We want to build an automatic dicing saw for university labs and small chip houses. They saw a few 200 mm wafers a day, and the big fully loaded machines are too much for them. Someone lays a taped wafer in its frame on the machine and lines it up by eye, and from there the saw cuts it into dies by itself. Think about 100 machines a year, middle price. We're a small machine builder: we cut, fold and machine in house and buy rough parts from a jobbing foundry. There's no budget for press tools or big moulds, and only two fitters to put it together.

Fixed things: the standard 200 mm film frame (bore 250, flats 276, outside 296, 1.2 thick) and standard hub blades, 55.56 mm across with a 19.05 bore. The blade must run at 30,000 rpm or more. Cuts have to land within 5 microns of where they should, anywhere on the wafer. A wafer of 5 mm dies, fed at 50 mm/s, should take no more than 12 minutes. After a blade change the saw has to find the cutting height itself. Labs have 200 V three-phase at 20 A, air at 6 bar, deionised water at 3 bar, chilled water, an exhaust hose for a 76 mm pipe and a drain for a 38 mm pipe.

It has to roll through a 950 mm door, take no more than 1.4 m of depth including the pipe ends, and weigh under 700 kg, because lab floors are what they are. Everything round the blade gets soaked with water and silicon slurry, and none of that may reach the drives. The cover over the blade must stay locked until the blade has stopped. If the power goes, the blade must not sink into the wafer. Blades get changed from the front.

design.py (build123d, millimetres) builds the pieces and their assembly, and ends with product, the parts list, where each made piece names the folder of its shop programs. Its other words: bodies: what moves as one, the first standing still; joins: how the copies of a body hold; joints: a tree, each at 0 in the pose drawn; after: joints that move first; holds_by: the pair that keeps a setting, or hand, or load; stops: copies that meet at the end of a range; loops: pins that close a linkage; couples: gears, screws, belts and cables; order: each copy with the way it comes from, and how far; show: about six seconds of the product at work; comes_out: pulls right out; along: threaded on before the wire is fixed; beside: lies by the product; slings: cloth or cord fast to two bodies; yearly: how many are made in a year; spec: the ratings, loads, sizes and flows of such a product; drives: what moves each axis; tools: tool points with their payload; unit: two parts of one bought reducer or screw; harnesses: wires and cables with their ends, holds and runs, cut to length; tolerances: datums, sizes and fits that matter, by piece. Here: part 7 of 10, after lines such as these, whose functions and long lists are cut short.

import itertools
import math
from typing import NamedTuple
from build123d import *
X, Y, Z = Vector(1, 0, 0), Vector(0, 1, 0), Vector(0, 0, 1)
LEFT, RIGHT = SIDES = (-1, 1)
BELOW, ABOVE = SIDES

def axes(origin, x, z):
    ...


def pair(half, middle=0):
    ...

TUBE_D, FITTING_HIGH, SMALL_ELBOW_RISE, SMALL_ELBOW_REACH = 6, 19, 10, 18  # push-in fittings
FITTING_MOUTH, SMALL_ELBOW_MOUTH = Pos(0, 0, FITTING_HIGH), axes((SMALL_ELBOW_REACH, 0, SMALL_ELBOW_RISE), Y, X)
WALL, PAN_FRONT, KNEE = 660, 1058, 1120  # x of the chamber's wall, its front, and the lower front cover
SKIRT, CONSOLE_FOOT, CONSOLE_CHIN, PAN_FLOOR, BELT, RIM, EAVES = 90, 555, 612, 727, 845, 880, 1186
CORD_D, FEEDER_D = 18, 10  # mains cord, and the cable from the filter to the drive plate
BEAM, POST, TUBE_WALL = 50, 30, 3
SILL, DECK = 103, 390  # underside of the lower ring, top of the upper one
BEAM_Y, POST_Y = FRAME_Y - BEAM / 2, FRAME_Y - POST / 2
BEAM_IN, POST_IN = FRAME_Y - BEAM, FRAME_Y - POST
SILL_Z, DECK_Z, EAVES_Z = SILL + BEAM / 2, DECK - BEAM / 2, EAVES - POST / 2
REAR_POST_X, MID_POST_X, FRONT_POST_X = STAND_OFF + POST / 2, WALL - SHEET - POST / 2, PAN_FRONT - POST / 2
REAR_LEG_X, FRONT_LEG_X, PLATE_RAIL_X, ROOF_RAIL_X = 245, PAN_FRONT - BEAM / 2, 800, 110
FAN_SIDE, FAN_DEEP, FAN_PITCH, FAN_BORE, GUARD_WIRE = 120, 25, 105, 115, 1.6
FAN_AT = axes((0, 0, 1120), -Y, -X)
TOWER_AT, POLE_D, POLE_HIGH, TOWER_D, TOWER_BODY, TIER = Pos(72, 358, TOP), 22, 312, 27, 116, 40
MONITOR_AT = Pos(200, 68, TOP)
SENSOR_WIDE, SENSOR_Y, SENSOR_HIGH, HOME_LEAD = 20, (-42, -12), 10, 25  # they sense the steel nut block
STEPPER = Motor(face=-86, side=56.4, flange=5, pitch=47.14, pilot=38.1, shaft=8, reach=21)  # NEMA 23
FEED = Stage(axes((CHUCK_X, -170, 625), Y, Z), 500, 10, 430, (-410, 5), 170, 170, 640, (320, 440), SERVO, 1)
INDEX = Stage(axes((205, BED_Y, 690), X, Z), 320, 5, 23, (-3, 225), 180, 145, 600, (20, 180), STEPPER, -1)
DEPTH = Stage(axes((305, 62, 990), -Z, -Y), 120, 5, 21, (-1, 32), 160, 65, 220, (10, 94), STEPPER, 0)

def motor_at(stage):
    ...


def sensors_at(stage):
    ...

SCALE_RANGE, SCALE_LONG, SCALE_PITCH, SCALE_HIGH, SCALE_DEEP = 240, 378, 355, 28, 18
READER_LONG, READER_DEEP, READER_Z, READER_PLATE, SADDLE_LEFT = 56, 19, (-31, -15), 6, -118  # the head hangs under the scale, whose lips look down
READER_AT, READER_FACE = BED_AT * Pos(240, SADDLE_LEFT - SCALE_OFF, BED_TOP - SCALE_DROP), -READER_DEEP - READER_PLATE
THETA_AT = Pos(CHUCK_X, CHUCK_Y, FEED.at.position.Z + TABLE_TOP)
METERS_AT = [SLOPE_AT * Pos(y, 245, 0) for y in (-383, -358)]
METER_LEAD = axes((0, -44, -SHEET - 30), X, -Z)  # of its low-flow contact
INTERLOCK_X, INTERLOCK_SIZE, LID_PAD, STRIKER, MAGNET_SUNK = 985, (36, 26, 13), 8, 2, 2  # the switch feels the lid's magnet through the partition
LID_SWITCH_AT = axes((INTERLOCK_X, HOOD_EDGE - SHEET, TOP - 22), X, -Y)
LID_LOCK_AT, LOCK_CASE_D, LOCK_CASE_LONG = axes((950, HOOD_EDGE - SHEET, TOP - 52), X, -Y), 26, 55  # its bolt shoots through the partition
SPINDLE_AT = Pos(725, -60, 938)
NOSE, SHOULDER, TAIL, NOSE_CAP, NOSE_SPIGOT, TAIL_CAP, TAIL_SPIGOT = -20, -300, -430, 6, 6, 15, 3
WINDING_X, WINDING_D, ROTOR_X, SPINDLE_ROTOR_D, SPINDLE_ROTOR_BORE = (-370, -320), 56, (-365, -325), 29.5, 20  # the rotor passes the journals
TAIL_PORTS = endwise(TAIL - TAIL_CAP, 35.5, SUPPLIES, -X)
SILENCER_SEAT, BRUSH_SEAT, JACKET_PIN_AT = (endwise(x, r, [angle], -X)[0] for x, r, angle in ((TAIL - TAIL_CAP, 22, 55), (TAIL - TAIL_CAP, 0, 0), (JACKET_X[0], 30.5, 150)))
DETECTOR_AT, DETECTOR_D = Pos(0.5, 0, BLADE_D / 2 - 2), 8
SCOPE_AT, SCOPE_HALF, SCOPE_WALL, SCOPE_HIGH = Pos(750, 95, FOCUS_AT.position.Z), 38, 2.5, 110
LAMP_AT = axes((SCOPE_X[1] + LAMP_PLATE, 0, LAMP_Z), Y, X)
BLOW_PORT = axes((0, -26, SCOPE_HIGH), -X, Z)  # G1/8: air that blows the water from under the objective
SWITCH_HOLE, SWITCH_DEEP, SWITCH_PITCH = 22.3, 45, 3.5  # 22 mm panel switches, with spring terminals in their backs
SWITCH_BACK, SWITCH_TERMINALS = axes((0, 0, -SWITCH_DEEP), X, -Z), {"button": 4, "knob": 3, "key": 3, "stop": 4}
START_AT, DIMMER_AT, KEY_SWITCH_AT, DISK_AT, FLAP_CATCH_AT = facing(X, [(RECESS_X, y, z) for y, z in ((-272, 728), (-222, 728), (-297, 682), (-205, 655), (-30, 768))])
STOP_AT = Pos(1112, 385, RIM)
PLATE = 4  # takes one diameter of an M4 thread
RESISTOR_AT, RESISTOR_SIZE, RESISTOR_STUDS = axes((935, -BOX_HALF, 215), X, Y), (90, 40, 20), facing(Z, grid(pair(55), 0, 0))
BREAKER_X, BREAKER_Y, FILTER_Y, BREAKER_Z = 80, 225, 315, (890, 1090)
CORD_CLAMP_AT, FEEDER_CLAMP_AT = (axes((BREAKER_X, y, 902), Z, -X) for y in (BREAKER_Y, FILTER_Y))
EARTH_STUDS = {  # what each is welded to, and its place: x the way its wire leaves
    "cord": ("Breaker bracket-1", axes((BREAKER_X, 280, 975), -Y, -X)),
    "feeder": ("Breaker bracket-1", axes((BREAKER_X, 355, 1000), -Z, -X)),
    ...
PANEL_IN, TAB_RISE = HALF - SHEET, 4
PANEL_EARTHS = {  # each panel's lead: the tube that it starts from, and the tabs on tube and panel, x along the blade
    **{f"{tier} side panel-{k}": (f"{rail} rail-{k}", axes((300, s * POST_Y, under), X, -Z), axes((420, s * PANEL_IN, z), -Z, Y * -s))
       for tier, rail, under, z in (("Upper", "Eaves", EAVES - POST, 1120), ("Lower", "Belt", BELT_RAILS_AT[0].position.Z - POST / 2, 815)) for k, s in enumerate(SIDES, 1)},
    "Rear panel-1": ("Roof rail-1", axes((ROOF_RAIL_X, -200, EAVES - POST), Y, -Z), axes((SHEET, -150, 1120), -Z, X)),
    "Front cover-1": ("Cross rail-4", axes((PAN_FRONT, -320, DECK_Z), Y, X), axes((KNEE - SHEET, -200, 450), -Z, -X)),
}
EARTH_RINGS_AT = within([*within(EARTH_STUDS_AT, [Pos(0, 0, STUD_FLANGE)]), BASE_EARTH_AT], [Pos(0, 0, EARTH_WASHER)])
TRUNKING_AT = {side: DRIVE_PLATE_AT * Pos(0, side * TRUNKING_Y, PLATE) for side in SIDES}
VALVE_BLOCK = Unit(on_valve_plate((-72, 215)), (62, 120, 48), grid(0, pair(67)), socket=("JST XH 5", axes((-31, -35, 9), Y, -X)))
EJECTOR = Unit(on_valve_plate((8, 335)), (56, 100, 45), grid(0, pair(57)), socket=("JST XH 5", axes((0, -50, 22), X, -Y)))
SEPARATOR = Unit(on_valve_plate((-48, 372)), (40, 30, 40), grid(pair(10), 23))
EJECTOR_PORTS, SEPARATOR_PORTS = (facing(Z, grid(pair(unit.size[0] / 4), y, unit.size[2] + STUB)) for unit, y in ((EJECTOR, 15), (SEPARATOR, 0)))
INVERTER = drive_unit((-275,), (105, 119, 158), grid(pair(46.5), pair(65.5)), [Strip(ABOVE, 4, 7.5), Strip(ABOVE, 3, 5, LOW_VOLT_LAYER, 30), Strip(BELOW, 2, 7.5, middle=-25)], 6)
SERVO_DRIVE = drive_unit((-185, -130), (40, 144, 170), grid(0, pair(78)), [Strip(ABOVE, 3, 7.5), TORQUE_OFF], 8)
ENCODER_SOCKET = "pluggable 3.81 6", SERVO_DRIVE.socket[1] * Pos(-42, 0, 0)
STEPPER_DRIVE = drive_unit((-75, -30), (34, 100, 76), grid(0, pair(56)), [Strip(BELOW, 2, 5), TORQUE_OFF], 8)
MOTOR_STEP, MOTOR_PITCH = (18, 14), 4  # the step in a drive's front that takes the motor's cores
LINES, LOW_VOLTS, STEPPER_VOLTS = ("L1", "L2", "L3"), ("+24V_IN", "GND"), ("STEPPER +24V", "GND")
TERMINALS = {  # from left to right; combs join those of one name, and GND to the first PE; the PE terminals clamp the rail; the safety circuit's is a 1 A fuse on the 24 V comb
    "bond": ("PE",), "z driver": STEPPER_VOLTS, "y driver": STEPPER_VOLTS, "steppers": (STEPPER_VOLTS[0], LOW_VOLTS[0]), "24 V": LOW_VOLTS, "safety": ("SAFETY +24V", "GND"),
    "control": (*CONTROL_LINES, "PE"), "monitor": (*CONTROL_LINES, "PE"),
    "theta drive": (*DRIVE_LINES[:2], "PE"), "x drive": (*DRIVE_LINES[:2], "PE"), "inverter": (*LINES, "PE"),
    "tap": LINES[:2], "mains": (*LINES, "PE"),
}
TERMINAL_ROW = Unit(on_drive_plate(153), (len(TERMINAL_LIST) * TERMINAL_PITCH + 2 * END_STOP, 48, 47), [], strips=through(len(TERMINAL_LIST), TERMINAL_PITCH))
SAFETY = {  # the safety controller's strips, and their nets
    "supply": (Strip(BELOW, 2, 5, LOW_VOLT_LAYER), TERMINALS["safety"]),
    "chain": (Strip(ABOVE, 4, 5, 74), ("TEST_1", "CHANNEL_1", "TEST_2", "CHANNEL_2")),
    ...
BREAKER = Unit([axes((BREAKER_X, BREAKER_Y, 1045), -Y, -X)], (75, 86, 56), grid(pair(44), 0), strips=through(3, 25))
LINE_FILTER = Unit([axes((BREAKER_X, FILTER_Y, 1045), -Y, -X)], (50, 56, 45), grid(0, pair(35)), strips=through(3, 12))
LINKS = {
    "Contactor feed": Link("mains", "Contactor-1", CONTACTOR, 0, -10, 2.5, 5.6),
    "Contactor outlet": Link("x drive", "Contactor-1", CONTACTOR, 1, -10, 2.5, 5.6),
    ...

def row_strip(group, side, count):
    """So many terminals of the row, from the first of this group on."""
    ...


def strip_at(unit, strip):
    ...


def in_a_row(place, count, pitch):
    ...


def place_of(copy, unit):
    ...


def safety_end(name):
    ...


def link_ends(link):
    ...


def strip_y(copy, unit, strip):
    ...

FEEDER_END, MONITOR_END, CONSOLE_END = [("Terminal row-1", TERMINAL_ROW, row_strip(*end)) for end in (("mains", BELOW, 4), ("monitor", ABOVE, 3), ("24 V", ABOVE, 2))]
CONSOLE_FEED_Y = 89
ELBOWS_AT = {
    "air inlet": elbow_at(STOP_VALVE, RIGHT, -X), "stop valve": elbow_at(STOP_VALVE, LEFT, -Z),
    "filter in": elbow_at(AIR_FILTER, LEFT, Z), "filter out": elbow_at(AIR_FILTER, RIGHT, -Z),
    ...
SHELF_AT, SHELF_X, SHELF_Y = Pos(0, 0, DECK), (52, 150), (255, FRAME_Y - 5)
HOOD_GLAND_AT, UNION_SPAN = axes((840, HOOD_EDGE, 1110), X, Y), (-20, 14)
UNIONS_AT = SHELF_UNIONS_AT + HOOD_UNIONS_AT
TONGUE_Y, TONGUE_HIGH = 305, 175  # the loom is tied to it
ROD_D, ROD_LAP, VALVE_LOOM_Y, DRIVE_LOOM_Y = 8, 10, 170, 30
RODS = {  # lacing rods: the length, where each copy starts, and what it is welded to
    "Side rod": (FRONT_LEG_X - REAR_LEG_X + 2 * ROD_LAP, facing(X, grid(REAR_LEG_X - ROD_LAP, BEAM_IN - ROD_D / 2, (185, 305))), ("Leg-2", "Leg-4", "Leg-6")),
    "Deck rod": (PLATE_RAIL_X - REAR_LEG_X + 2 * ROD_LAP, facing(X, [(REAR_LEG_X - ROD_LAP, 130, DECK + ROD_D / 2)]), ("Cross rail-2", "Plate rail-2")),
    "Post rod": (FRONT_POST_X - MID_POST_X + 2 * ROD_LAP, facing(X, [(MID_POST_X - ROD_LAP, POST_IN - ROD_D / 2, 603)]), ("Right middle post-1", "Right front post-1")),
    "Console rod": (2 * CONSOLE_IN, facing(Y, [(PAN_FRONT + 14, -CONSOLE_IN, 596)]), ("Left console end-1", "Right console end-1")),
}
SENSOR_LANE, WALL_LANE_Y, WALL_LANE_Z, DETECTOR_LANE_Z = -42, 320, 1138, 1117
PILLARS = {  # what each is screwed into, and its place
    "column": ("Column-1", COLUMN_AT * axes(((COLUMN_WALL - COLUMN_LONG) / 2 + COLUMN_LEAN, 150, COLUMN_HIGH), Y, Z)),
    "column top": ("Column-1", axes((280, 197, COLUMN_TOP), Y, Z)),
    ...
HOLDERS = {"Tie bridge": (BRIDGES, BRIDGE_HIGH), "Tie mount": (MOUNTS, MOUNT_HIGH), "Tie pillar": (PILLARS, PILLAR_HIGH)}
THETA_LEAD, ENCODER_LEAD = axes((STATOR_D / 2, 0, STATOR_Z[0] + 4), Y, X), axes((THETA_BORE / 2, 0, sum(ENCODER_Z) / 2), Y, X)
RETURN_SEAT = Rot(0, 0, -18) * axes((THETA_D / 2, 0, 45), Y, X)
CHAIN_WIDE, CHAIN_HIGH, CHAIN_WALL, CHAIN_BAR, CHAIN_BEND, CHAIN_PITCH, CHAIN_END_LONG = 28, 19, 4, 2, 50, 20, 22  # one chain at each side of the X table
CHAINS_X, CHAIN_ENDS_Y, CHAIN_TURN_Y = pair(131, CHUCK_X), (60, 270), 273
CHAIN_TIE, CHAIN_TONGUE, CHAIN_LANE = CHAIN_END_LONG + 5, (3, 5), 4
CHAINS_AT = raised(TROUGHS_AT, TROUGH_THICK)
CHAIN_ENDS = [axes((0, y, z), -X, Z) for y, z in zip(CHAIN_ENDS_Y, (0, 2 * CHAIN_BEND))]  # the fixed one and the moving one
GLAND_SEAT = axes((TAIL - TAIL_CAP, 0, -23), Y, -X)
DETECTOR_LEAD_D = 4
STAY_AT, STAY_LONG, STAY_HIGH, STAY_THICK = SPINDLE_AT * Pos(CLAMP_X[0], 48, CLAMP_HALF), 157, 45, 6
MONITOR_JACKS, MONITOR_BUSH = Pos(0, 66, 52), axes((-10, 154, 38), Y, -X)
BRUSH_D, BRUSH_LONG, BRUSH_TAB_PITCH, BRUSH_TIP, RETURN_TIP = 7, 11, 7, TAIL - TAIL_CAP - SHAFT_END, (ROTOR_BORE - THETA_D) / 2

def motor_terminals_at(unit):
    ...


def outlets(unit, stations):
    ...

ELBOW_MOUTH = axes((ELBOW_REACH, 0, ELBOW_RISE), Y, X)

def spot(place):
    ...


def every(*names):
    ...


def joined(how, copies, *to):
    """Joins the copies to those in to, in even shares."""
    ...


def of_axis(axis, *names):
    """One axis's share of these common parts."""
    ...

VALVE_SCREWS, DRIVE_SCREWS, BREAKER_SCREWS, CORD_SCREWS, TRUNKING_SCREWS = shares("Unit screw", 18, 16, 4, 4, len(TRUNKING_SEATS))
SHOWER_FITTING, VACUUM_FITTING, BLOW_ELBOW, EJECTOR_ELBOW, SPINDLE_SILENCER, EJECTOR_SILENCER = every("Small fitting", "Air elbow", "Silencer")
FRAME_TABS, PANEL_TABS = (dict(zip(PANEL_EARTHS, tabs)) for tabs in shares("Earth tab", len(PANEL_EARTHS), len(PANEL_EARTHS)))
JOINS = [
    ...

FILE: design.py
    # Drives
    *(join for axis in "XYZ" for join in joined("clamp", every(f"{axis} ball screw", f"{axis} motor shaft"), f"{axis} coupling-1")),
    *joined("glue", every("Theta motor stator", "Theta encoder stator"), "Theta housing-1"),
    *joined("glue", every("Theta motor rotor", "Theta encoder rotor"), "Theta shaft-1"),
    *joined("press", every("Buffer pin"), "Base-1", "Y bed-1", "Column-1"),
    *joined("glue", every("Buffer"), *every("Buffer pin")),
    ["Journal bearing-1", "Spindle housing-1", "glue"],  # retaining compound on its lands, which also seals groove from groove
    ["Key pin-1", "Spindle housing-1", "press"],
    *joined("press", every("Cradle dowel"), "Z slide-1"),
    *joined("press", every("Gallery plug", "Cross plug"), "Spindle housing-1"),  # they go in loose and are expanded
    ["Spindle motor stator-1", "Stator jacket-1", "glue"],
    ["Jacket pin-1", "Stator jacket-1", "press"],
    ["Spindle motor rotor-1", "Spindle shaft-1", "press"],  # it goes on hot
    ["Spindle clamp-1", "Spindle housing-1", "clamp"],
    *joined("glue", every("Blade nozzle", "Front blade nozzle"), "Nozzle block-1"),
    *joined("weld", every("Nozzle plug"), "Blade nozzle-1", "Front blade nozzle-1"),
    ["Shower nozzle-1", "Blade guard-1", "glue"],
    ["Beam splitter-1", "Microscope body-1", "glue"],
    *joined("press", every("Bed dowel"), "Base-1"),
    *joined("press", every("Column dowel"), "Y saddle-1"),
    # Chuck and way covers
    *(join for flange in ("Bellows pan flange", "Bellows table flange") for join in joined("glue", every("Left bellows", "Right bellows"), *every(flange))),
    ["Cover collar-1", "Table cover-1", "glue"],
    ["Chuck pin-1", "Chuck base-1", "press"],
    *joined("glue", every("Porous plate", "Frame magnet"), "Chuck body-1"),
    # Plastics and fittings
    ["Pan seal-1", "Drain pan-1", "glue"],
    ["Hood seal-1", "Hood side-1", "glue"],
    ["Drain strainer-1", "Drain pan-1", "rests"],
    ["Duct flange-1", "Exhaust duct-1", "glue"],
    *joined("glue", every("Lid side", "Lid pad", "Lid bar"), "Lid-1"),
    ["Flap window-1", "Flap-1", "glue"],
    ["Keyboard bezel-1", "Console top-1", "glue"],
    *joined("glue", every("Splash cover rib"), "Splash cover-1"),
    *joined("rests", every("Splash cover rib"), "Console top-1"),
    *joined("solder", every("Grey key", "Blue key", "Yellow key", "Red key", "Enter key"), "Key board-1"),
    *joined("press", every("Drain pipe", "Drain elbow"), "Drain hose-1"),  # the hose is stretched over them
    *joined("clamp", every("Hose clip"), "Drain hose-1"),
    *(join for gauge in ("Air gauge", "Vacuum gauge") for join in joined("press", every(f"{gauge} dial", f"{gauge} glass"), f"{gauge} case-1")),
    *joined("clamp", every("Pipe saddle"), "Drain pipe-1"),
    # A push-in port holds its stem by a collet
    *joined("press", every("Port plug"), "Valve block-1"),
    ["Flow switch-1", "Bulkhead union-5", "press"],
    *joined("snap", every("Flush pull"), *every("Lower side panel")),
    *joined("snap", every("Contactor", "Control breaker", "Terminal row", "Safety controller"), "DIN rail-1"),
    *joined("snap", every("Wiring duct cover"), *every("Lower wiring duct", "Upper wiring duct")),
    *(["Monitor case-1", cover, "rests"] for cover in every("Left top cover", "Right top cover")),
    # Panels on their catches; the last catch of each side stands free in the open rear bay
    *([panel, f"Panel catch-{8 * (k - 1) + n}", "magnet"] for k in (1, 2)
      for n, panel in enumerate([f"Lower side panel-{k}"] * 3 + [f"Upper side panel-{k}"] * 2 + ["Rear panel-1", "Front cover-1"], 1)),
]

# ---------------------------------------------------------------- Wiring and hoses
# Supplies
#   200 V three-phase, 15 A: mains cord, Main breaker, Line filter, feeder, Terminal row; all that this breaker alone guards is 2.5 mm2.
#   The Spindle inverter (5 A) is fed from there, so that it can always brake into its Braking resistor. Behind the Contactor: both Servo drives (2.8 A each).
#   Behind the Control breaker, 4 A: monitor (0.3 A) and Power supply (24 V, 6.5 A), which feeds the Controller board and, through the Contactor, both Stepper drivers.
#   Behind the board's fuse, 2.5 A: valves 1.1 A, fan 0.2 A, lamps 0.2 A, sensors 0.15 A and the board's own converters.
#   Behind the Terminal row's fuse, 1 A: Safety controller 0.15 A, Z brake 0.25 A, and either the contactor's coil or the lid lock, 0.25 A.
# Earth: the cord's PE has a stud of its own on the Breaker bracket. Other studs there earth the feeder and the frame, and a strap leads from the frame
#   past the isolators to the Base; each lift-off panel has a lead of its own. GND is bonded to PE on the Terminal row.
# Blade height: from the board through one half of the Contact brush, shaft, blade, chuck and Return brush to GND. Before Z sinks, the board
#   earths the brush's other half for a moment, which proves the way as far as the shaft.
# Stop chain: two channels, each through a contact of the Lid switch and one of the Stop button, go to the Safety controller. The key's start position resets it,
#   and only while the Contactor's mirror contact is closed. When a channel opens, the board lifts Z and the inverter brakes the spindle (2 kJ, 5 s).
#   After 0.3 s the Z brake shuts; 0.1 s later the Contactor drops and the four axis drives lose their torque-off inputs; after 7 s the inverter loses its own.
#   A spring shoots the lid's bolt, and the spindle runs only while it is out. It is drawn back when the key is off and the inverter has reported standstill.
# Air, 5.5 bar at the spindle: Air stop valve, Air filter, Air regulator, Valve block. One valve, normally open, feeds the Pressure switch and, through Check valve and Air receiver,
#   the spindle's 104 jets (120 l/min); one feeds the jet beside the objective, one the ejector; the fourth is spare.
#   If the air fails, the receiver keeps the bearings above 2.5 bar for 8 s, and the spindle stands after 5.
# Vacuum: from the ejector to its gauge, and through Water separator, Levelling plate, Theta shaft and Chuck base to the grooves under the Porous plate.
# Water, 3 bar: each Water valve feeds its Flow meter, and from there the blade nozzles or the Shower nozzle. The board cuts only while both meters' contacts are closed.
#   The Float switch in the pan lies in the valves' supply, and shuts them if the drain is blocked; each coil's own suppressor spares its reed.
# Coolant, 1.5 l/min, from a chiller that stands apart: from the Hose shelf round the stator and the journals, and back through the Flow switch.
#   Its contact lies in the Pressure switch's signal, so the board runs the spindle only while it has both air and coolant.

def port(copy, place, by="fitting"):
    return {"on": copy, "by": by, "at": spot(place), "out": [round(value, 6) for value in Plane(place).z_dir]}


def elbow(name):
    return port(f"Push-in elbow-{list(ELBOWS_AT).index(name) + 1}", ELBOWS_AT[name] * ELBOW_MOUTH)


def valve_outlet(k):
    return port("Valve block-1", VALVE_BLOCK.places[0] * outlets(VALVE_BLOCK, 4)[k])


def ejector_port(k):
    return port("Vacuum ejector-1", EJECTOR.places[0] * EJECTOR_PORTS[k])


def separator_port(k):
    return port("Water separator-1", SEPARATOR.places[0] * SEPARATOR_PORTS[k])


def union(k, end=0):
    return port(f"Bulkhead union-{k + 1}", UNIONS_AT[k] * axes((0, 0, UNION_SPAN[end]), X, Z * SIDES[end]))


def spindle_fitting(k):
    return port(f"Spindle fitting-{k + 1}", SPINDLE_AT * TAIL_PORTS[k] * FITTING_MOUTH)


def pins(copy, place, count, pitch, by="ferrule"):
    return {**port(copy, place, by), "pins": {str(k): spot(pin) for k, pin in enumerate(in_a_row(place, count, pitch), 1)}}


def lead(copy, place):
    return {**port(copy, place, "lead"), "row": list(Plane(place).x_dir), "pitch": 1.5}


def plug(copy, home, kind, mouth):
    return {**port(copy, home * mouth, kind), "row": list(Plane(home * mouth).x_dir)}


KEYED = "marked sleeve, and the length of its branch"


def unit_plug(copy, unit):
    return {**plug(copy, place_of(copy, unit), *unit.socket), "keyed": KEYED}


def encoder_plug(copy):
    return {**plug(copy, place_of(copy, SERVO_DRIVE), *ENCODER_SOCKET), "keyed": KEYED}


def ferrules(copy, unit, strip):
    return pins(copy, place_of(copy, unit) * strip_at(unit, strip), strip.count, strip.pitch)


def motor_terminals(copy, unit, cores):
    return pins(copy, place_of(copy, unit) * motor_terminals_at(unit), cores, MOTOR_PITCH)


def switch_terminals(copy, home, kind):
    return pins(copy, home * SWITCH_BACK, SWITCH_TERMINALS[kind], SWITCH_PITCH)


def earth_ring(name):
    k = [*EARTH_STUDS, "base"].index(name)
    seat = Plane(EARTH_RINGS_AT[k])
    return {"on": every("Earth stud", "Earth screw")[k], "by": "ring M5", "at": spot(EARTH_RINGS_AT[k]), "out": list(seat.x_dir), "row": list(seat.z_dir)}


def controller(*refs, **more):
    return {ref: {"board": "Controller board-1", "ref": ref, "after": "Console screw-1", "keyed": KEYED, **more} for ref in refs}


def in_line(by, at, along, body="frame"):
    return {"by": by, "at": list(at), "along": list(along), "body": body}


PLUG_PAIRS = {  # where a lead parts from a loom: the loom and its end, the plug, its mouth, the way that the lead leaves it, and the body
    "Spindle lead": ("Axis loom.spindle", "Mini-Fit 2x2", spot(SPINDLE_AT * GLAND_SEAT * Pos(0, 0, 80)), X, "z slide"),
    "X sensor leads": ("Signal loom.x sensors", "JST SM 5", (1005, 335, 620), -X, "frame"),
    "Y sensor leads": ("Signal loom.y sensors", "JST SM 5", (672, 45, 618), -Y, "frame"),
    "Z sensor leads": ("Signal loom.z sensors", "JST SM 4", (215, 30, 794), X, "y carriage"),
    "Microscope leads": ("Signal loom.microscope", "Micro-Fit 2x3", (345, 155, 1100), X, "y carriage"),
    "Detector lead": ("Signal loom.detector", "JST SM 3", (WALL - 11, -125, DETECTOR_LANE_Z), -Y, "frame"),
    "Lid switch lead": ("Signal loom.lid", "JST SM 10", (WALL - 20, -125, WALL_LANE_Z), -Y, "frame"),
    "Tower lead": ("Signal loom.tower", "JST SM 4", (150, 362, 1142), -X, "frame"),
    "Fan lead": ("Signal loom.fan", "JST SM 2", (70, 135, 1146), -Y, "frame"),
    "Console loom": ("Signal loom.console", "JST SM 7", (1048, 255, 598), -Y, "frame"),
    "Valve loom": ("Signal loom.test", "JST SM 2", (1030, 255, 575), -Y, "frame"),
}


def lead_plug(name):
    mate, by, at, out, body = PLUG_PAIRS[name]
    return {"by": by, "at": list(at), "out": list(out), "row": list(Z.cross(out)), "body": body, "mates": mate, "fitted_in_place": True}


def loom_plugs(loom):
    return {mate.partition(".")[2]: {**lead_plug(name), "out": list(-out), "mates": f"{name}.plug", "fitted_in_place": False}
            for name, (mate, _, _, out, _) in PLUG_PAIRS.items() if mate.startswith(loom)}


def breakout(at, along):
    return {"at": list(at), "along": list(along)}


def tie(copy, at, along):
    return {"tie": copy, **breakout(at, along)}


def grip(copy, place, along):
    return {"by": copy, "at": spot(place), "along": list(along)}


def held(d, *names):
    """Ties round a bundle of this size and these bridges, mounts or pillars."""
    return {name: tie(f"{piece}-{k}", spot(place * Pos(0, 0, high + d / 2)), Plane(place).x_dir)
            for piece, (table, high) in HOLDERS.items() for k, (name, (_, place)) in enumerate(table.items(), 1) if name in names}


def held_low(*names):
    """Ties that keep a hose or cable down on the base, beside these pillars."""
    return {name: {**hold, "at": spot(PILLARS[name][1] * Pos(0, 9, 4))} for name, hold in held(0, *names).items()}


def chain_ties(k, d, side):
    """Ties on the tongues at both ends of an energy chain."""
    return {name: tie(every(piece)[k], spot(CHAINS_AT[k] * end * Pos(side * CHAIN_LANE, CHAIN_TIE, CHAIN_TONGUE[1] + d / 2)), Y)
            for name, piece, end in zip(("base", "table"), ("Energy chain run", "Energy chain loop"), CHAIN_ENDS)}


def theta_ties(d, side):
    """The theta axis's motor and encoder cables lie side by side."""
    return chain_ties(1, d, side) | {name: {**hold, "at": list(Vector(hold["at"]) - Y * side * CHAIN_LANE)} for name, hold in held(d, "theta drop", "theta").items()}


def laced(d, copy, side, name, *spots):
    """Numbered ties round a lacing rod and a bundle on this side of it; the spots are the machine's x or y."""
    piece, _, k = copy.rpartition("-")
    rod = Plane(RODS[piece][1][int(k) - 1])
    return {f"{name} {n}": tie(copy, rod.origin + rod.z_dir * (at - rod.origin.dot(rod.z_dir)) + side * (ROD_D + d) / 2, rod.z_dir) for n, at in enumerate(spots, 1)}


def numbered(name, first, last):
    return [f"{name} {k}" for k in range(first, last + 1)]


def covered(cover, *via):
    return {"via": list(via), "cover": cover}


def dressed(*via):
    return {"via": list(via), "dressed": True}


def harness(name, after, ends, holds, runs, wires=(), cables=()):
    """Where a run gives no length between two holds, it is straight."""
    def measured(via):
        steps = via[:1]
        for a, b in itertools.pairwise(via):
            steps += [math.ceil(round(math.dist(*((ends | holds)[stop]["at"] for stop in (a, b))), 3)), b] if isinstance(a, str) and isinstance(b, str) else [b]
        return steps
    return {"name": name, "after": after, "ends": ends, "holds": holds, "wires": list(wires), "cables": list(cables),
            "runs": [{**run, "via": measured(run["via"])} if isinstance(run, dict) else measured(run) for run in runs]}


NET_COLOURS = {"L1": "brown", "L2": "black", "L3": "grey", "PE": "green-yellow", "+24V_IN": "red", "+24V": "red", "+12V": "yellow", "+5V": "red", "+3V3": "orange", "GND": "blue"}
CORE_COLOURS = "brown", "black", "grey", "white", "violet", "pink", "green", "yellow"


def cores(nets, amps, starts=None, ends=None):
    """Net, pin, pin, colour and amps of each core; the pins count from 1 unless they are listed."""
    return [[net, str(a), str(b), NET_COLOURS.get(net.split()[-1], colour), amps * (net != "PE")]
            for net, a, b, colour in zip(nets, starts or itertools.count(1), ends or itertools.count(1), CORE_COLOURS)]


def cable(kind, d, start, end, nets, amps, starts=None, ends=None):
    return {"kind": f"{len(nets)}x{kind}", "d": d, "from": start, "to": end, "cores": cores(nets, amps, starts, ends)}


def coax(start, end, starts=None, ends=None):
    return {"kind": "75 ohm coax", "d": 2.8, "from": start, "to": end, "cores": cores(("VIDEO", "GND"), 0.02, starts, ends)}


def singles(size, start, end, nets, amps, starts=None, ends=None):
    return [[net, f"{start}.{a}", f"{end}.{b}", f"{size} {colour}", load] for net, a, b, colour, load in cores(nets, amps, starts, ends)]


def tube(d, colour, start="a", end="b"):
    return {"kind": f"{colour} PU hose {d}x{d - 2}", "d": d, "from": start, "to": end}


def hose(name, d, colour, start, end, *way, after="Hose shelf screw-1"):
    return harness(name, after, {"a": start, "b": end}, {}, [["a", *way, "b"]], cables=[tube(d, colour)])


def earth_strap(name, start, end, *way):
    return harness(name, "Earth screw-1", {start: earth_ring(start), end: earth_ring(end)}, {}, [[start, *way, end]], singles("4 mm2", start, end, ["PE"], 0))


def panel_earth(panel):
    """Listed after the panel, but pushed on and pulled off while that still leans out"""
    ends = {end: {**port(tabs[panel], place * axes((0, 0, TAB_RISE), Z, X), "spade 6.3"), "row": list(Plane(place).z_dir)}
            for end, tabs, place in zip(("frame", "panel"), (FRAME_TABS, PANEL_TABS), PANEL_EARTHS[panel][1:])}
    return harness(f"{panel.replace('-', ' ')} earth", panel, ends, {}, [["frame", 190, "panel"]], singles("2.5 mm2", "frame", "panel", ["PE"], 0))


def duct_link(name, link):
    """Dressed into the duct, along its lane and out again."""
    ends = link_ends(link)
    strip, (row, unit) = ends[1][2], (ferrules(*end) for end in ends)
    corners = [spot(TRUNKING_AT[strip.side] * Pos(strip_y(*end), strip.side * link.lane, strip.layer)) for end in ends]
    length = round(sum(math.dist(a, b) for a, b in itertools.pairwise([row["at"], *corners, unit["at"]]))) - 22  # less the ferrules and what the bends save
    lane = {"in": every("Lower wiring duct", "Upper wiring duct")[strip.side == ABOVE]} if math.dist(*corners) > 100 else {}  # a short link only dips into the duct
    return harness(name, "Terminal row-1", {"row": row, "unit": unit}, {}, [dressed("row", length, *corners, "unit") | lane],
                   singles(f"{link.mm2} mm2", "row", "unit", SAFETY[link.group][1] if link.group in SAFETY else TERMINALS[link.group][:strip.count], link.amps))


MAINS, FUSED = TERMINALS["mains"], ("+24V", "GND")
SUPPLY_WIRING = [
    harness("Mains cord", "Earth screw-1",
            {"site": {"by": "open", "at": [470, 1230, CORD_D / 2], "out": [-0.6, 0.8, 0]}, "jacket": in_line("strip", (BREAKER_X - CORD_D / 2, BREAKER_Y, 935), Z),
             "breaker": ferrules("Main breaker-1", BREAKER, BREAKER.strips[1]), "earth": earth_ring("cord")},
            {"clamp": grip("Cord clamp-1", CORD_CLAMP_AT * Pos(0, 0, CORD_D / 2), Z)},
            [["site", 2340, [320, 1345, 9], [165, 1345, 9], [25, 1195, 9], [-65, 970, 9], [-90, 710, 9], [-45, 460, 9], [10, 290, 65], [15, 195, 225], [20, 195, 345],
              [25, 220, 580], [35, 235, 780], "clamp", 33, "jacket"], covered("sleeve", "jacket", 64, "breaker"), ["jacket", 76, "earth"]],
            singles("4 mm2", "jacket", "breaker", LINES, 15) + singles("4 mm2", "jacket", "earth", ["PE"], 0, [4]),
            [cable("4 heavy rubber cable", CORD_D, "site", "jacket", MAINS, 15)]),
    harness("Filter wires", BREAKER_SCREWS[0],
            {"breaker": ferrules("Main breaker-1", BREAKER, BREAKER.strips[0]), "filter": ferrules("Line filter-1", LINE_FILTER, LINE_FILTER.strips[0])}, {},
            [covered("sleeve", "breaker", 145, [58, 268, 1130], "filter")], singles("2.5 mm2", "breaker", "filter", LINES, 13)),
    harness("Feeder", "Earth screw-1",
            {"filter": ferrules("Line filter-1", LINE_FILTER, LINE_FILTER.strips[1]), "earth": earth_ring("feeder"),
             "jacket": in_line("strip", (BREAKER_X - FEEDER_D / 2, FILTER_Y, 935), Z), "row": ferrules(*FEEDER_END)},
            {"clamp": grip("Feeder clamp-1", FEEDER_CLAMP_AT * Pos(0, 0, FEEDER_D / 2), -Z),
             **{f"post {k}": tie("Right rear post-1", (REAR_POST_X + (POST + FEEDER_D) / 2 + 1, POST_Y - 6, z), -Z) for k, z in enumerate((700, 590, 480), 1)},
             **held(FEEDER_D, "shelf side", "rear leg"), **laced(FEEDER_D, "Side rod-1", -Y, "rod", 330, 475, 615, 760)},
            [covered("sleeve", "jacket", 80, "filter"), ["jacket", 90, "earth"],
             ["jacket", 33, "clamp", 223, [68, 350, 790], *numbered("post", 1, 3), 129, [42, 368, 420], "shelf side", 245, [110, 355, 300], "rear leg", 189, [214, 352, 198], [262, 346, 183], *numbered("rod", 1, 4)],
             ["rod 4", 310, [845, 352, 172], [868, 318, 130], [870, 255, 123], [858, 226, 160], "row"]],  # in at the duct's end
            singles("2.5 mm2", "jacket", "filter", LINES, 13) + singles("2.5 mm2", "jacket", "earth", ["PE"], 0, [4]),
            [cable("2.5 cable", FEEDER_D, "jacket", "row", MAINS, 13)]),
    earth_strap("Frame earth", "bracket", "post", 90), earth_strap("Base earth", "rail", "base", 110), *map(panel_earth, PANEL_EARTHS),
    *(duct_link(name, link) for name, link in LINKS.items()),
    harness("Braking resistor leads", "Drive plate screw-1",
            {"resistor": {**lead("Braking resistor-1", RESISTOR_AT * axes((-RESISTOR_SIZE[0] / 2, 10, 13), Y, -X)), "pitch": 4}, "inverter": ferrules("Spindle inverter-1", INVERTER, INVERTER.strips[2])}, {},
            [covered("twisted", "resistor", 120, [858, -345, 178], [851, -315, 160], "inverter")], singles("1 mm2 silicone", "resistor", "inverter", ("BRAKE P", "BRAKE B"), 1)),
    harness("Monitor cord", "Monitor case-1", {"monitor": port("Monitor case-1", MONITOR_AT * MONITOR_BUSH, "lead"), "row": ferrules(*MONITOR_END)},
            {"eaves": tie("Eaves rail-2", (520, POST_IN - 4, EAVES_Z + 7), X), **held(7, "post top", "post upper", "post middle", "post drain", "post lower", "post base", "post foot", "right deck")},
            [["monitor", 450, [172, 238, 1225], [200, 286, 1205], [320, 322, 1205], [395, 330, 1215], [420, 332, 1187], "eaves", 174, [620, 372, 1150], "post top", "post upper", "post middle",
              149, [620, 374, 750], "post drain", "post lower", "post base", 128, [612, 378, 430], "post foot", 94, "right deck"],
             ["right deck", 470, [770, 347, 318], [830, 347, 317], [872, 340, 338], [878, 305, 364], [878, 180, 364], [862, 153, 325], "row"]],  # along the upper duct
            cables=[cable("0.75 cable", 7, "monitor", "row", TERMINALS["monitor"], 0.3)]),
]


def encoder_cable(axis):
    return cable("0.14 screened twisted pair robot cable", 5, "encoder", "socket", [f"{axis} {net}" for net in ("+5V", "GND", "CLOCK+", "CLOCK-", "DATA+", "DATA-")], 0.15)


SPINDLE_NETS, MOTOR_CABLE = ("SPINDLE U", "SPINDLE V", "SPINDLE W", "PE"), "screened flexible cable"
IN_CHAIN = {"via": ["table", round(sum(CHAIN_TURN_Y - y + CHAIN_TIE for y in CHAIN_ENDS_Y) + math.pi * CHAIN_BEND), "base"], "chain": True}
MOTOR_WIRING = [
    harness("Spindle lead", "Spindle gland-1",
            {"motor": port("Spindle motor stator-1", SPINDLE_AT * GLAND_SEAT * Pos(0, 0, TAIL - TAIL_CAP - WINDING_X[0]), "lead"), "plug": lead_plug("Spindle lead")},
            {"gland": grip("Spindle gland-1", SPINDLE_AT * GLAND_SEAT * Pos(0, 0, 15), -X)},
            [["motor", 90, "gland", 54, "plug"]], cables=[cable(f"0.75 {MOTOR_CABLE}", 8, "motor", "plug", SPINDLE_NETS, 5)]),
    harness("Axis loom", "Hose shelf screw-1",
            {**loom_plugs("Axis loom"),
             "y motor": port("Y motor case-1", motor_at(INDEX) * axes((-62, 0, STEPPER.side / 2), X, Z), "lead"),
             "z motor": port("Z motor case-1", motor_at(DEPTH) * axes((-45, -STEPPER.side / 2, 0), X, -Y), "lead"),
             "inverter": motor_terminals("Spindle inverter-1", INVERTER, 4),
             "y driver": motor_terminals("Stepper driver-1", STEPPER_DRIVE, 4), "z driver": motor_terminals("Stepper driver-2", STEPPER_DRIVE, 4), "brake": ferrules(*safety_end("brake")),
             "air supply": union(1, 1), "blow supply": union(2, 1), "coolant supply": union(3, 1), "coolant return": union(4, 1),
             "air": spindle_fitting(0), "coolant in": spindle_fitting(1), "coolant out": spindle_fitting(2),
             "blow": port(BLOW_ELBOW, SCOPE_AT * BLOW_PORT * SMALL_ELBOW_MOUTH)},
            {**held(22, "column"), "shelf": tie("Hose shelf-1", (SHELF_X[1] + 8, TONGUE_Y, DECK + 35), -Z),
             "tail": tie("Loom stay-1", spot(STAY_AT * Pos(-STAY_LONG - 8, 0, STAY_HIGH - 15)), Z),
             "fork": tie("Hose shelf-1", (SHELF_X[1] - PLATE / 2, TONGUE_Y + 20, DECK + TONGUE_HIGH - 15), -Z), **held(TUBE_D, "arm hose"),
             **laced(15, "Side rod-2", Vector(0, -0.6, -0.8), "rod", 400, 545, 690, 815, 940), **held(15, "rear rail", "front leg", *numbered("sill", 1, 3)), **held(8, "sill 4", "sill 5")},
            [["spindle", 165, [140, -45, 945], "tail"], ["air", 175, [180, -45, 975], "tail"], ["coolant in", 195, [170, -22, 950], "tail"], ["coolant out", 220, [170, -70, 950], "tail"],
             ["tail", 270, [150, 15, 1110], [185, 85, 1128], "column"], ["z motor", 165, [225, 85, 1118], "column"],
             ["blow", 355, [600, 80, 1085], "arm hose", 238, [260, 108, 1105], "column"],
             covered("grey spiral", "column", 715, [200, 265, 1085], [185, 320, 950], [155, 325, 680], "fork"), ["fork", 130, "shelf"],
             ["fork", 180, "air supply"], ["fork", 175, "blow supply"], ["fork", 165, "coolant supply"], ["fork", 156, "coolant return"],
             ["y motor", 575, [57, 70, 775], [75, 180, 735], [150, 262, 590], [162, 295, 490], "shelf"],
             covered("braid", "shelf", 160, [180, 305, 345], "rear rail", 169, *numbered("rod", 1, 5), 135, "front leg", 125, *numbered("sill", 1, 3)), [*numbered("sill", 3, 5), 102, "inverter"],
             ["sill 3", 210, [985, -60, 195], "y driver"], ["sill 3", 180, [985, -25, 195], "z driver"], ["sill 2", 220, [1000, 65, 166], [925, 46, 160], "brake"]],
            cables=[cable(f"0.75 {MOTOR_CABLE}", 8, "spindle", "inverter", SPINDLE_NETS, 5),
                    cable(f"0.5 {MOTOR_CABLE}", 6, "y motor", "y driver", ("Y A+", "Y A-", "Y B+", "Y B-"), 3),
                    cable(f"0.5 {MOTOR_CABLE}", 6, "z motor", "z driver", ("Z A+", "Z A-", "Z B+", "Z B-"), 2),
                    cable("0.34 flexible cable", 4, "z motor", "brake", SAFETY["brake"][1], 0.25, (5, 6)),
                    tube(TUBE_D, "clear", "air supply", "air"), tube(TUBE_D, "clear", "blow supply", "blow"),
                    tube(TUBE_D, "blue", "coolant supply", "coolant in"), tube(TUBE_D, "blue", "coolant out", "coolant return")]),
    harness("Feed motor cable", "Carriage screw-1",
            {**{end: port("X motor case-1", motor_at(FEED) * axes((-80, y, 0), Y, -X), "lead") for end, y in zip(("motor", "encoder"), pair(8))},
             "drive": motor_terminals("Servo drive-1", SERVO_DRIVE, 4), "socket": encoder_plug("Servo drive-1")}, held(9.5, "left deck", "left rail", "box side", "feed"),
            [["motor", 315, [846, -398, 575], [835, -394, 440], "left deck"], ["encoder", 300, [830, -398, 575], [822, -394, 450], "left deck"],
             ["left deck", 100, [718, -370, 400], "left rail", 245, [745, -352, 304], [825, -353, 300], "box side", 165, [995, -352, 298], "feed"],
             ["feed", 270, [1045, -315, 195], [1060, -220, 184], "drive"], ["feed", 250, [1050, -315, 210], [1065, -220, 230], "socket"]],
            cables=[cable("0.5 screened servo cable", 6, "motor", "drive", ("X U", "X V", "X W", "PE"), 1.6), encoder_cable("X")]),
    harness("Theta motor cable", "Levelling plate screw-1",
            {"motor": port("Theta motor stator-1", THETA_AT * THETA_LEAD, "lead"), "drive": motor_terminals("Servo drive-2", SERVO_DRIVE, 4),
             "tab": port("Return brush holder-1", THETA_AT * RETURN_SEAT * Pos(0, 0, 13), "spade 4.8"), "row": ferrules("Terminal row-1", TERMINAL_ROW, row_strip("bond", ABOVE, 1))},
            theta_ties(7.5, 1),
            [["motor", 130, [918, 208, 735], [955, 210, 706], "table"], ["tab", 105, [955, 195, 704], "table"], IN_CHAIN,
             ["base", 170, [966, 5, 596], [992, -28, 596], [1020, -29, 570], "theta drop", 171, "theta"], ["theta", 245, [1060, -110, 230], "drive"], ["theta", 330, [1030, -20, 318], [900, 66, 325], "row"]],
            [["GND", "tab.1", "row.1", "AWG22 flex blue", 0.005]], [cable("0.34 screened robot cable", 6, "motor", "drive", ("THETA U", "THETA V", "THETA W", "PE"), 2.5)]),
    harness("Theta encoder cable", "Levelling plate screw-1",
            {"encoder": port("Theta encoder stator-1", THETA_AT * ENCODER_LEAD, "lead"), "socket": {**encoder_plug("Servo drive-2"), "fitted_in_place": True}}, theta_ties(5, -1),
            [["encoder", 125, [925, 209, 712], [962, 216, 700], "table"], IN_CHAIN,
             ["base", 155, [974, 10, 595], [996, -19, 595], [1020, -21, 570], "theta drop", 171, "theta", 188, [1065, -105, 265], "socket"]], cables=[encoder_cable("THETA")]),
]

SENSOR_NETS = {"X": ("X_HOME", "X_LOW", "X_HIGH"), "Y": ("Y_HOME", "Y_LOW", "Y_HIGH"), "Z": ("Z_HOME", "Z_LIMIT")}


def sensor_leads(axis, stage, after, splices, runs):
    """An axis's sensors share one plug; their supply is spliced."""
    name, sensors = f"{axis} sensor leads", dict(zip(("low", "high", "home"), zip(of_axis(axis, "Axis sensor"), sensors_at(stage))))
    ties = numbered(f"{axis.lower()} sensors", 1, 5)
    return harness(name, after, {**{end: lead(copy, place * axes((0, SENSOR_Y[0], SENSOR_HIGH / 2), Z, -Y)) for end, (copy, place) in sensors.items()}, **splices, "plug": lead_plug(name)},
                   held(4, *ties) | held_low(*PILLARS.keys() & ties), runs,
                   [*([net, f"{end}.{k}", f"{splice}.1", f"AWG26 {colour}", 0.03] for end in (*sensors, "plug") for k, net, splice, colour in zip((1, 2), FUSED, splices, ("brown", "blue"))),
                    *([net, f"{end}.3", f"plug.{k}", "AWG26 black", 0.005] for k, (net, end) in enumerate(zip(SENSOR_NETS[axis], ("home", "low", "high")[-len(sensors):]), 3))])


def supply_splices(at, along, body="frame"):
    return {name: in_line("splice", Vector(at) + along * shift, along, body) for name, shift in zip(("plus", "minus"), pair(9))}


def pulse_nets(axis, enable):
    return [*(f"{axis}_{line}" for line in ("STEP+", "STEP-", "DIR+", "DIR-", "ALARM")), enable, *FUSED]


PAIRS = "0.14 screened twisted pair cable"
PULSED = {"X": ("J10", "Servo drive-1", SERVO_DRIVE, "SERVO_ON"), "Y": ("J11", "Stepper driver-1", STEPPER_DRIVE, "STEPPER_ON"),
          "Z": ("J12", "Stepper driver-2", STEPPER_DRIVE, "STEPPER_ON"), "THETA": ("J13", "Servo drive-2", SERVO_DRIVE, "SERVO_ON")}
TOWER_NETS, SCOPE_NETS = ("+24V", "GREEN", "AMBER", "RED"), ("+12V", "GND", "+24V", "LAMP")
LID_NETS = "TEST_1", "LID_1", "TEST_2", "LID_2", "RELEASE", "LOCKED", "WATER"
RIBBON_X, RIBBON_FOLD_X, RIBBON_Z = PAN_FRONT + 3, PAN_FRONT + 6, 812
CONTROL_WIRING = [
    sensor_leads("X", FEED, "Y rail-1", supply_splices((955, 346, 597), X),
                 [["low", 60, "x sensors 1"], covered("sleeve", *numbered("x sensors", 1, 4), 135, [889, 300, 603], "x sensors 5"),
                  ["home", 90, [892, 300, 594], "x sensors 5"], ["high", 65, [889, 320, 596], "x sensors 5"], ["x sensors 5", "plus", "minus", 45, "plug"]]),
    sensor_leads("Y", INDEX, of_axis("Y", "Sensor screw")[0], supply_splices((625, -22, 641), X),
                 [["low", 90, [255, -33, 660], "y sensors 1"], ["home", 65, "y sensors 1"], covered("sleeve", "y sensors 1", "y sensors 2", 141, [495, -35, 654], "y sensors 3"),
                  ["high", 110, [520, -28, 664], "y sensors 3"], ["y sensors 3", "plus", "minus", 85, "plug"]]),
    sensor_leads("Z", DEPTH, of_axis("Z", "Sensor screw")[0], supply_splices((260, 58, 797), -Y, "y carriage"),
                 [["low", 45, "z sensors 1", 101, [252, 90, 900], "z sensors 2"], ["high", 75, [256, 84, 882], "z sensors 2"], ["z sensors 2", 50, "plus", "minus", 45, "plug"]]),
    harness("Microscope leads", "Focus block screw-1",
            {"camera": lead("Camera-1", SCOPE_AT * axes((-14.5, 0, SCOPE_HIGH + 28), Y, -X)), "light": lead("Microscope lamp-1", SCOPE_AT * LAMP_AT * axes((0, 9, 1.5), X, Y)),
             "plug": lead_plug("Microscope leads")},
            {"lamp": {**held(3, "lamp")["lamp"], "after": "Microscope lamp-1"}, **held(7, "arm")},
            [["light", 32, "lamp"], covered("sleeve", "lamp", 465, [772, 108, 1088], [725, 118, 1092], [560, 145, 1094], "arm"), covered("braid", "camera", 360, [540, 130, 1092], "arm"), ["arm", 55, "plug"]],
            singles("AWG26", "camera", "plug", SCOPE_NETS[:2], 0.2) + singles("AWG26", "light", "plug", SCOPE_NETS[2:], 0.05, ends=(3, 4)), [coax("camera", "plug", (3, 4), (5, 6))]),
    harness("Detector lead", "Hood screw-1", {"detector": lead("Blade detector-1", SPINDLE_AT * DETECTOR_AT * Pos(0, 0, 35)), "plug": lead_plug("Detector lead")},
            {"gland": grip("Hood gland-1", HOOD_GLAND_AT * Pos(0, 0, 15), -Y), **held(DETECTOR_LEAD_D, "hood 2", "wall 8")},
            [["detector", 300, [770, -100, 1100], "gland", 150, [825, -265, 1125], "hood 2", 175, [660, -255, 1118], [635, -235, 1117], "wall 8", 60, "plug"]],
            cables=[cable("0.14 robot cable", DETECTOR_LEAD_D, "detector", "plug", (*FUSED, "BLADE"), 0.02)]),
    harness("Lid switch lead", "Hood screw-1",
            {"switch": lead("Lid switch-1", LID_SWITCH_AT * axes((-INTERLOCK_SIZE[0] / 2, 0, INTERLOCK_SIZE[2] / 2), Y, -X)), "plug": lead_plug("Lid switch lead"),
             "lock": lead("Lid lock case-1", LID_LOCK_AT * axes((-LOCK_CASE_D / 2, 0, 40), Y, -X)),
             **{end: lead(copy, place * METER_LEAD) for end, copy, place in zip(("blade", "shower"), every("Flow meter"), METERS_AT)}},
            {**held(8, "hood 1", "hood 3", "wall 9"), "meters": breakout((965, -335, 1090), (-0.6, 0.6, 0.53))},
            [["switch", "hood 1", 138, "hood 3", 180, [660, -255, 1133], [635, -235, 1136], "wall 9", 60, "plug"], ["lock", 80, "hood 1"],
             ["blade", 75, "meters"], ["shower", 55, "meters"], covered("sleeve", "meters", 175, [925, -290, 1165], "hood 1")],
            [["+24V", "plug.9", "blade.1", "AWG24 red", 0.005], ["BLADE_FLOW", "blade.2", "shower.1", "AWG24 white", 0.005], ["WATER", "shower.2", "plug.10", "AWG24 black", 0.005]],
            [cable("0.25 cable", 4.5, "switch", "plug", LID_NETS[:4], 0.02), cable("0.25 cable", 4.5, "lock", "plug", ("RELEASE", "GND", "+24V", "LOCKED"), 0.25, ends=range(5, 9))]),
    harness("Tower lead", "Top cover screw-1", {"tower": lead("Tower green tier-1", TOWER_AT * axes((0, 0, POLE_HIGH + TOWER_BODY), X, -Z)), "plug": lead_plug("Tower lead")}, {},
            [["tower", 550, spot(TOWER_AT * Pos(0, 0, -20)), "plug"]], cables=[cable("0.25 cable", 4.5, "tower", "plug", TOWER_NETS, 0.15)]),
    harness("Fan lead", "@rear panel 1", {"fan": lead("Fan frame-1", FAN_AT * axes((-FAN_SIDE / 2, 30, -FAN_DEEP + 4), Y, -X)), "plug": lead_plug("Fan lead")}, {},
            [covered("twisted", "fan", 90, "plug")], singles("AWG24", "fan", "plug", FUSED, 0.2)),
    harness("Signal loom", "Console screw-1",

            {**controller("J3", "J4", "J5", "J6", "J9", "J15"), **controller("J19", "J20", by="BNC"), **loom_plugs("Signal loom"), **supply_splices((WALL - 11, WALL_LANE_Y, 1010), Z),
             "scale": lead("Scale head-1", READER_AT * axes((-READER_LONG / 2, -SCALE_DEEP / 2, sum(READER_Z) / 2), Y, -X)),
             "tab": pins("Brush holder-1", SPINDLE_AT * BRUSH_SEAT * Pos(0, 0, 13), 2, BRUSH_TAB_PITCH, "spade 4.8"),
             "monitor": {**port("Monitor sockets-1", MONITOR_AT * MONITOR_JACKS * axes((-15, 32, 0), Y, -X), "BNC"), "after": "Monitor case-1"}},
            {**held(9, "inputs 1", "inputs 2"), **held(6, "pan", "scale 1"), **held(8, *numbered("scale", 2, 4), *numbered("wall", 1, 4)), **held(5, "deck 3", "deck 4", *numbered("wall", 5, 7)),
             **held(11, "deck 1", "deck 2", "column top"), **held(2, "brush"), "stay": tie("Loom stay-1", spot(STAY_AT * Pos(-90, 0, STAY_THICK + 1)), X),
             **laced(10, "Console rod-1", Z, "console", 135, 215, 315), **laced(16, "Post rod-1", -Y, "side", 1000, 870, 740),
             **{f"eaves {k}": tie("Eaves rail-2", (x, POST_IN - 4, EAVES_Z - 9), -X) for k, x in enumerate((500, 370, 240), 1)},
             **{f"roof {k}": tie("Roof rail-1", (ROOF_RAIL_X, y, EAVES - POST - 2), -Y) for k, y in enumerate((310, 200), 1)}},
            [["J3", 93, "inputs 1"], ["J4", 93, "inputs 1"], ["J5", 90, "inputs 2"], ["J6", 95, "inputs 2"], ["inputs 1", "inputs 2", 170, [1085, 340, 618], "side 1"],
             ["inputs 2", 135, [1085, 315, 620], "x sensors"], ["J19", 100, "console 1"], ["J20", 120, "console 1"], ["J15", 88, "pan", 175, "console 2"], ["J9", 90, "console 2"],
             ["console", 60, "console 3"], ["test", 80, "console 3"], [*numbered("console", 1, 3), 102, "side 1"], covered("braid", *numbered("side", 1, 3)),
             ["side 3", 136, "deck 3", "deck 4", 71, "y sensors"],
             ["side 3", 158, "deck 1", 124, "deck 2"], covered("grey spiral", "deck 2", 760, [385, 300, 690], [320, 330, 950], [285, 280, 1090], "column top"),
             ["column top", 85, "microscope"], ["column top", 155, [235, 125, 1094], "brush", 152, [245, 10, 1065], "stay", 145, [198, -25, 965], "tab"],
             ["column top", 155, [255, 150, 1108], [205, 140, 1100], "scale 4", "scale 3", 148, "scale 2", 164, "scale 1", 260, [203, -95, 762], [195, -150, 715], [203, -135, 666], "scale"], ["scale 2", 105, "z sensors"],
             covered("braid", "side 3", 199, [670, 335, 640], *numbered("wall", 1, 3)), ["wall 3", "plus", "minus", "wall 4"],
             covered("braid", "wall 4", 121, *numbered("wall", 5, 7)), ["wall 7", 68, [646, -82, 1127], "detector"], ["wall 7", 64, [645, -82, 1138], "lid"],
             covered("braid", "wall 4", 214, [600, 350, 1145], *numbered("eaves", 1, 3), 90, "tower"), covered("sleeve", "eaves 3", 166, "roof 1", "roof 2", 75, "fan"),
             ["eaves 1", 585, [430, 350, 1175], [410, 344, 1206], [320, 340, 1202], [170, 305, 1202], [115, 220, 1215], [125, 170, 1250], "monitor"]],
            [*([net, f"J6.{k}", f"{splice}.1", f"AWG22 {NET_COLOURS[net]}", 0.5] for k, net, splice in zip((1, 2), FUSED, ("plus", "minus"))),
             *(["+24V", "plus.1", pin, "AWG24 red", 0.25] for pin in ("detector.1", "lid.7", "lid.9", "fan.1")), *(["GND", "minus.1", pin, "AWG24 blue", 0.25] for pin in ("detector.2", "lid.6", "fan.2")),
             ["BLADE", "J6.3", "detector.3", "AWG24 white", 0.005], ["BRUSH", "J6.4", "tab.1", "AWG22 flex violet", 0.005], ["BRUSH_TEST", "test.1", "tab.2", "AWG22 flex pink", 0.005],
             *singles("AWG24", "lid", "console", LID_NETS, 0.25, (1, 2, 3, 4, 5, 8, 10)), *singles("AWG24", "J9", "tower", TOWER_NETS, 0.15)],
            [*(cable("0.14 robot cable", 4.2, ref, f"{axis.lower()} sensors", (*FUSED, *nets), 0.03) for ref, (axis, nets) in zip(("J3", "J4", "J5"), SENSOR_NETS.items())),
             cable("0.14 robot cable", 4.2, "J6", "microscope", SCOPE_NETS, 0.2, range(5, 9)), coax("J19", "microscope", ends=(5, 6)), coax("J20", "monitor"),
             cable("0.14 screened twisted pair robot cable", 5.4, "J15", "scale", ("+5V", "GND", *(f"SCALE_{phase}{pole}" for phase in "ABZ" for pole in "-+")), 0.1)]),
    harness("Console loom", "Console screw-1",
            {**controller("J1", "J7"), "plug": lead_plug("Console loom"), "row": ferrules(*CONSOLE_END), "plus": in_line("splice", (PAN_FRONT + 14, 165, 587), Y),
             **{name: ferrules(*safety_end(name)) for name in ("chain", "lock")},
             "start": switch_terminals("Start button-1", START_AT, "button"), "knob": switch_terminals("Lamp knob-1", DIMMER_AT, "knob"),
             "key": switch_terminals("Key switch-1", KEY_SWITCH_AT, "key"), "stop": switch_terminals("Stop button body-1", STOP_AT * Pos(0, 0, 1), "stop")},
            {**held(6, "stop 1", "stop 2"), **held(8, "console drop", "console rail", "box roof"), **laced(8, "Console rod-1", -Z, "rod", 290, 200, 130, 5, -120, -245),
             "fork": breakout((PAN_FRONT + 6, -282, 660), Z)},
            [["stop", 145, [1125, 345, 800], "stop 1"], ["J1", 95, "stop 1"], ["stop 1", "stop 2", 98, "rod 1", "rod 2", "plus", *numbered("rod", 3, 6), 90, "fork"],
             ["J7", 110, [1093, 248, 615], "rod 2"], ["plug", 65, "rod 2"], ["fork", 38, "key"], ["fork", 85, "start"], ["fork", 105, [1068, -250, 705], "knob"],
             covered("sleeve", "rod 3", 104, "console drop", 171, "console rail", 180, [1055, CONSOLE_FEED_Y, 328], [1005, CONSOLE_FEED_Y, 330], "box roof"),
             ["box roof", 165, [897, 100, 340], [860, 101, 310], "row"], ["box roof", 120, "chain"], ["box roof", 125, [900, 60, 345], "lock"]],
            [*singles("AWG18", "row", "J1", LOW_VOLTS, 2.2), *(["+24V", "plus.1", pin, "AWG22 red", 0.05] for pin in ("J7.1", "start.1", "start.3")),
             *singles("AWG22", "J7", "start", ("START", "START_LAMP"), 0.02, (2, 5), (2, 4)), *singles("AWG22", "J7", "knob", ("+3V3", "WIPER", "GND"), 0.001, (6, 7, 8)),
             *([net, a, b, f"AWG22 {colour}", 0.25 if net == "RELEASE" else 0.02] for net, a, b, colour in (
                 ("TEST_1", "chain.1", "plug.1", "violet"), ("LID_1", "plug.2", "stop.1", "violet"), ("SAFE", "stop.2", "key.1", "violet"), ("CHANNEL_1", "key.2", "chain.2", "violet"),
                 ("TEST_2", "chain.3", "plug.3", "pink"), ("LID_2", "plug.4", "stop.3", "pink"), ("CHANNEL_2", "stop.4", "chain.4", "pink"), ("RESET", "key.3", "lock.1", "black"),
                 ("RELEASE", "lock.2", "plug.5", "brown"), ("LOCKED", "plug.6", "lock.3", "yellow"), ("STOPPED", "lock.4", "J7.4", "grey"), ("WATER", "plug.7", "J7.3", "white")))]),
    harness("Drive control cables", "Console screw-1",
            {**controller("J10", "J11", "J12", "J13", "J14"), **{axis: unit_plug(copy, unit) for axis, (_, copy, unit, _) in PULSED.items()}, "inverter": unit_plug("Spindle inverter-1", INVERTER)},
            {**held(13, "pulses 1", "pulses 2", "drives drop", "drives 1"), **held(11, "drives 2"), **held(5, "drives 3")},
            [["J13", 180, "pulses 1"], ["J12", 165, "pulses 1"], ["J11", 180, "pulses 2"], ["J10", 165, "pulses 2"], ["J14", 230, [1040, 105, 630], "drives drop"],
             ["pulses 1", "pulses 2"], covered("braid", "pulses 2", 190, [1090, -25, 573], "drives drop", 163, "drives 1", 124, "drives 2"), ["drives 2", "drives 3", 125, "inverter"],
             ["drives 1", 240, [1010, -15, 265], "Z"], ["drives 1", 265, [1020, -45, 270], "Y"], ["drives 2", 115, "THETA"], ["drives 2", 160, "X"]],
            cables=[*(cable(PAIRS, 5.4, ref, axis, pulse_nets(axis, enable), 0.02) for axis, (ref, _, _, enable) in PULSED.items()),
                    cable(PAIRS, 5, "J14", "inverter", ("+24V", "SPINDLE_FAULT", "RUN", "BUS_A", "BUS_B", "GND"), 0.02)]),
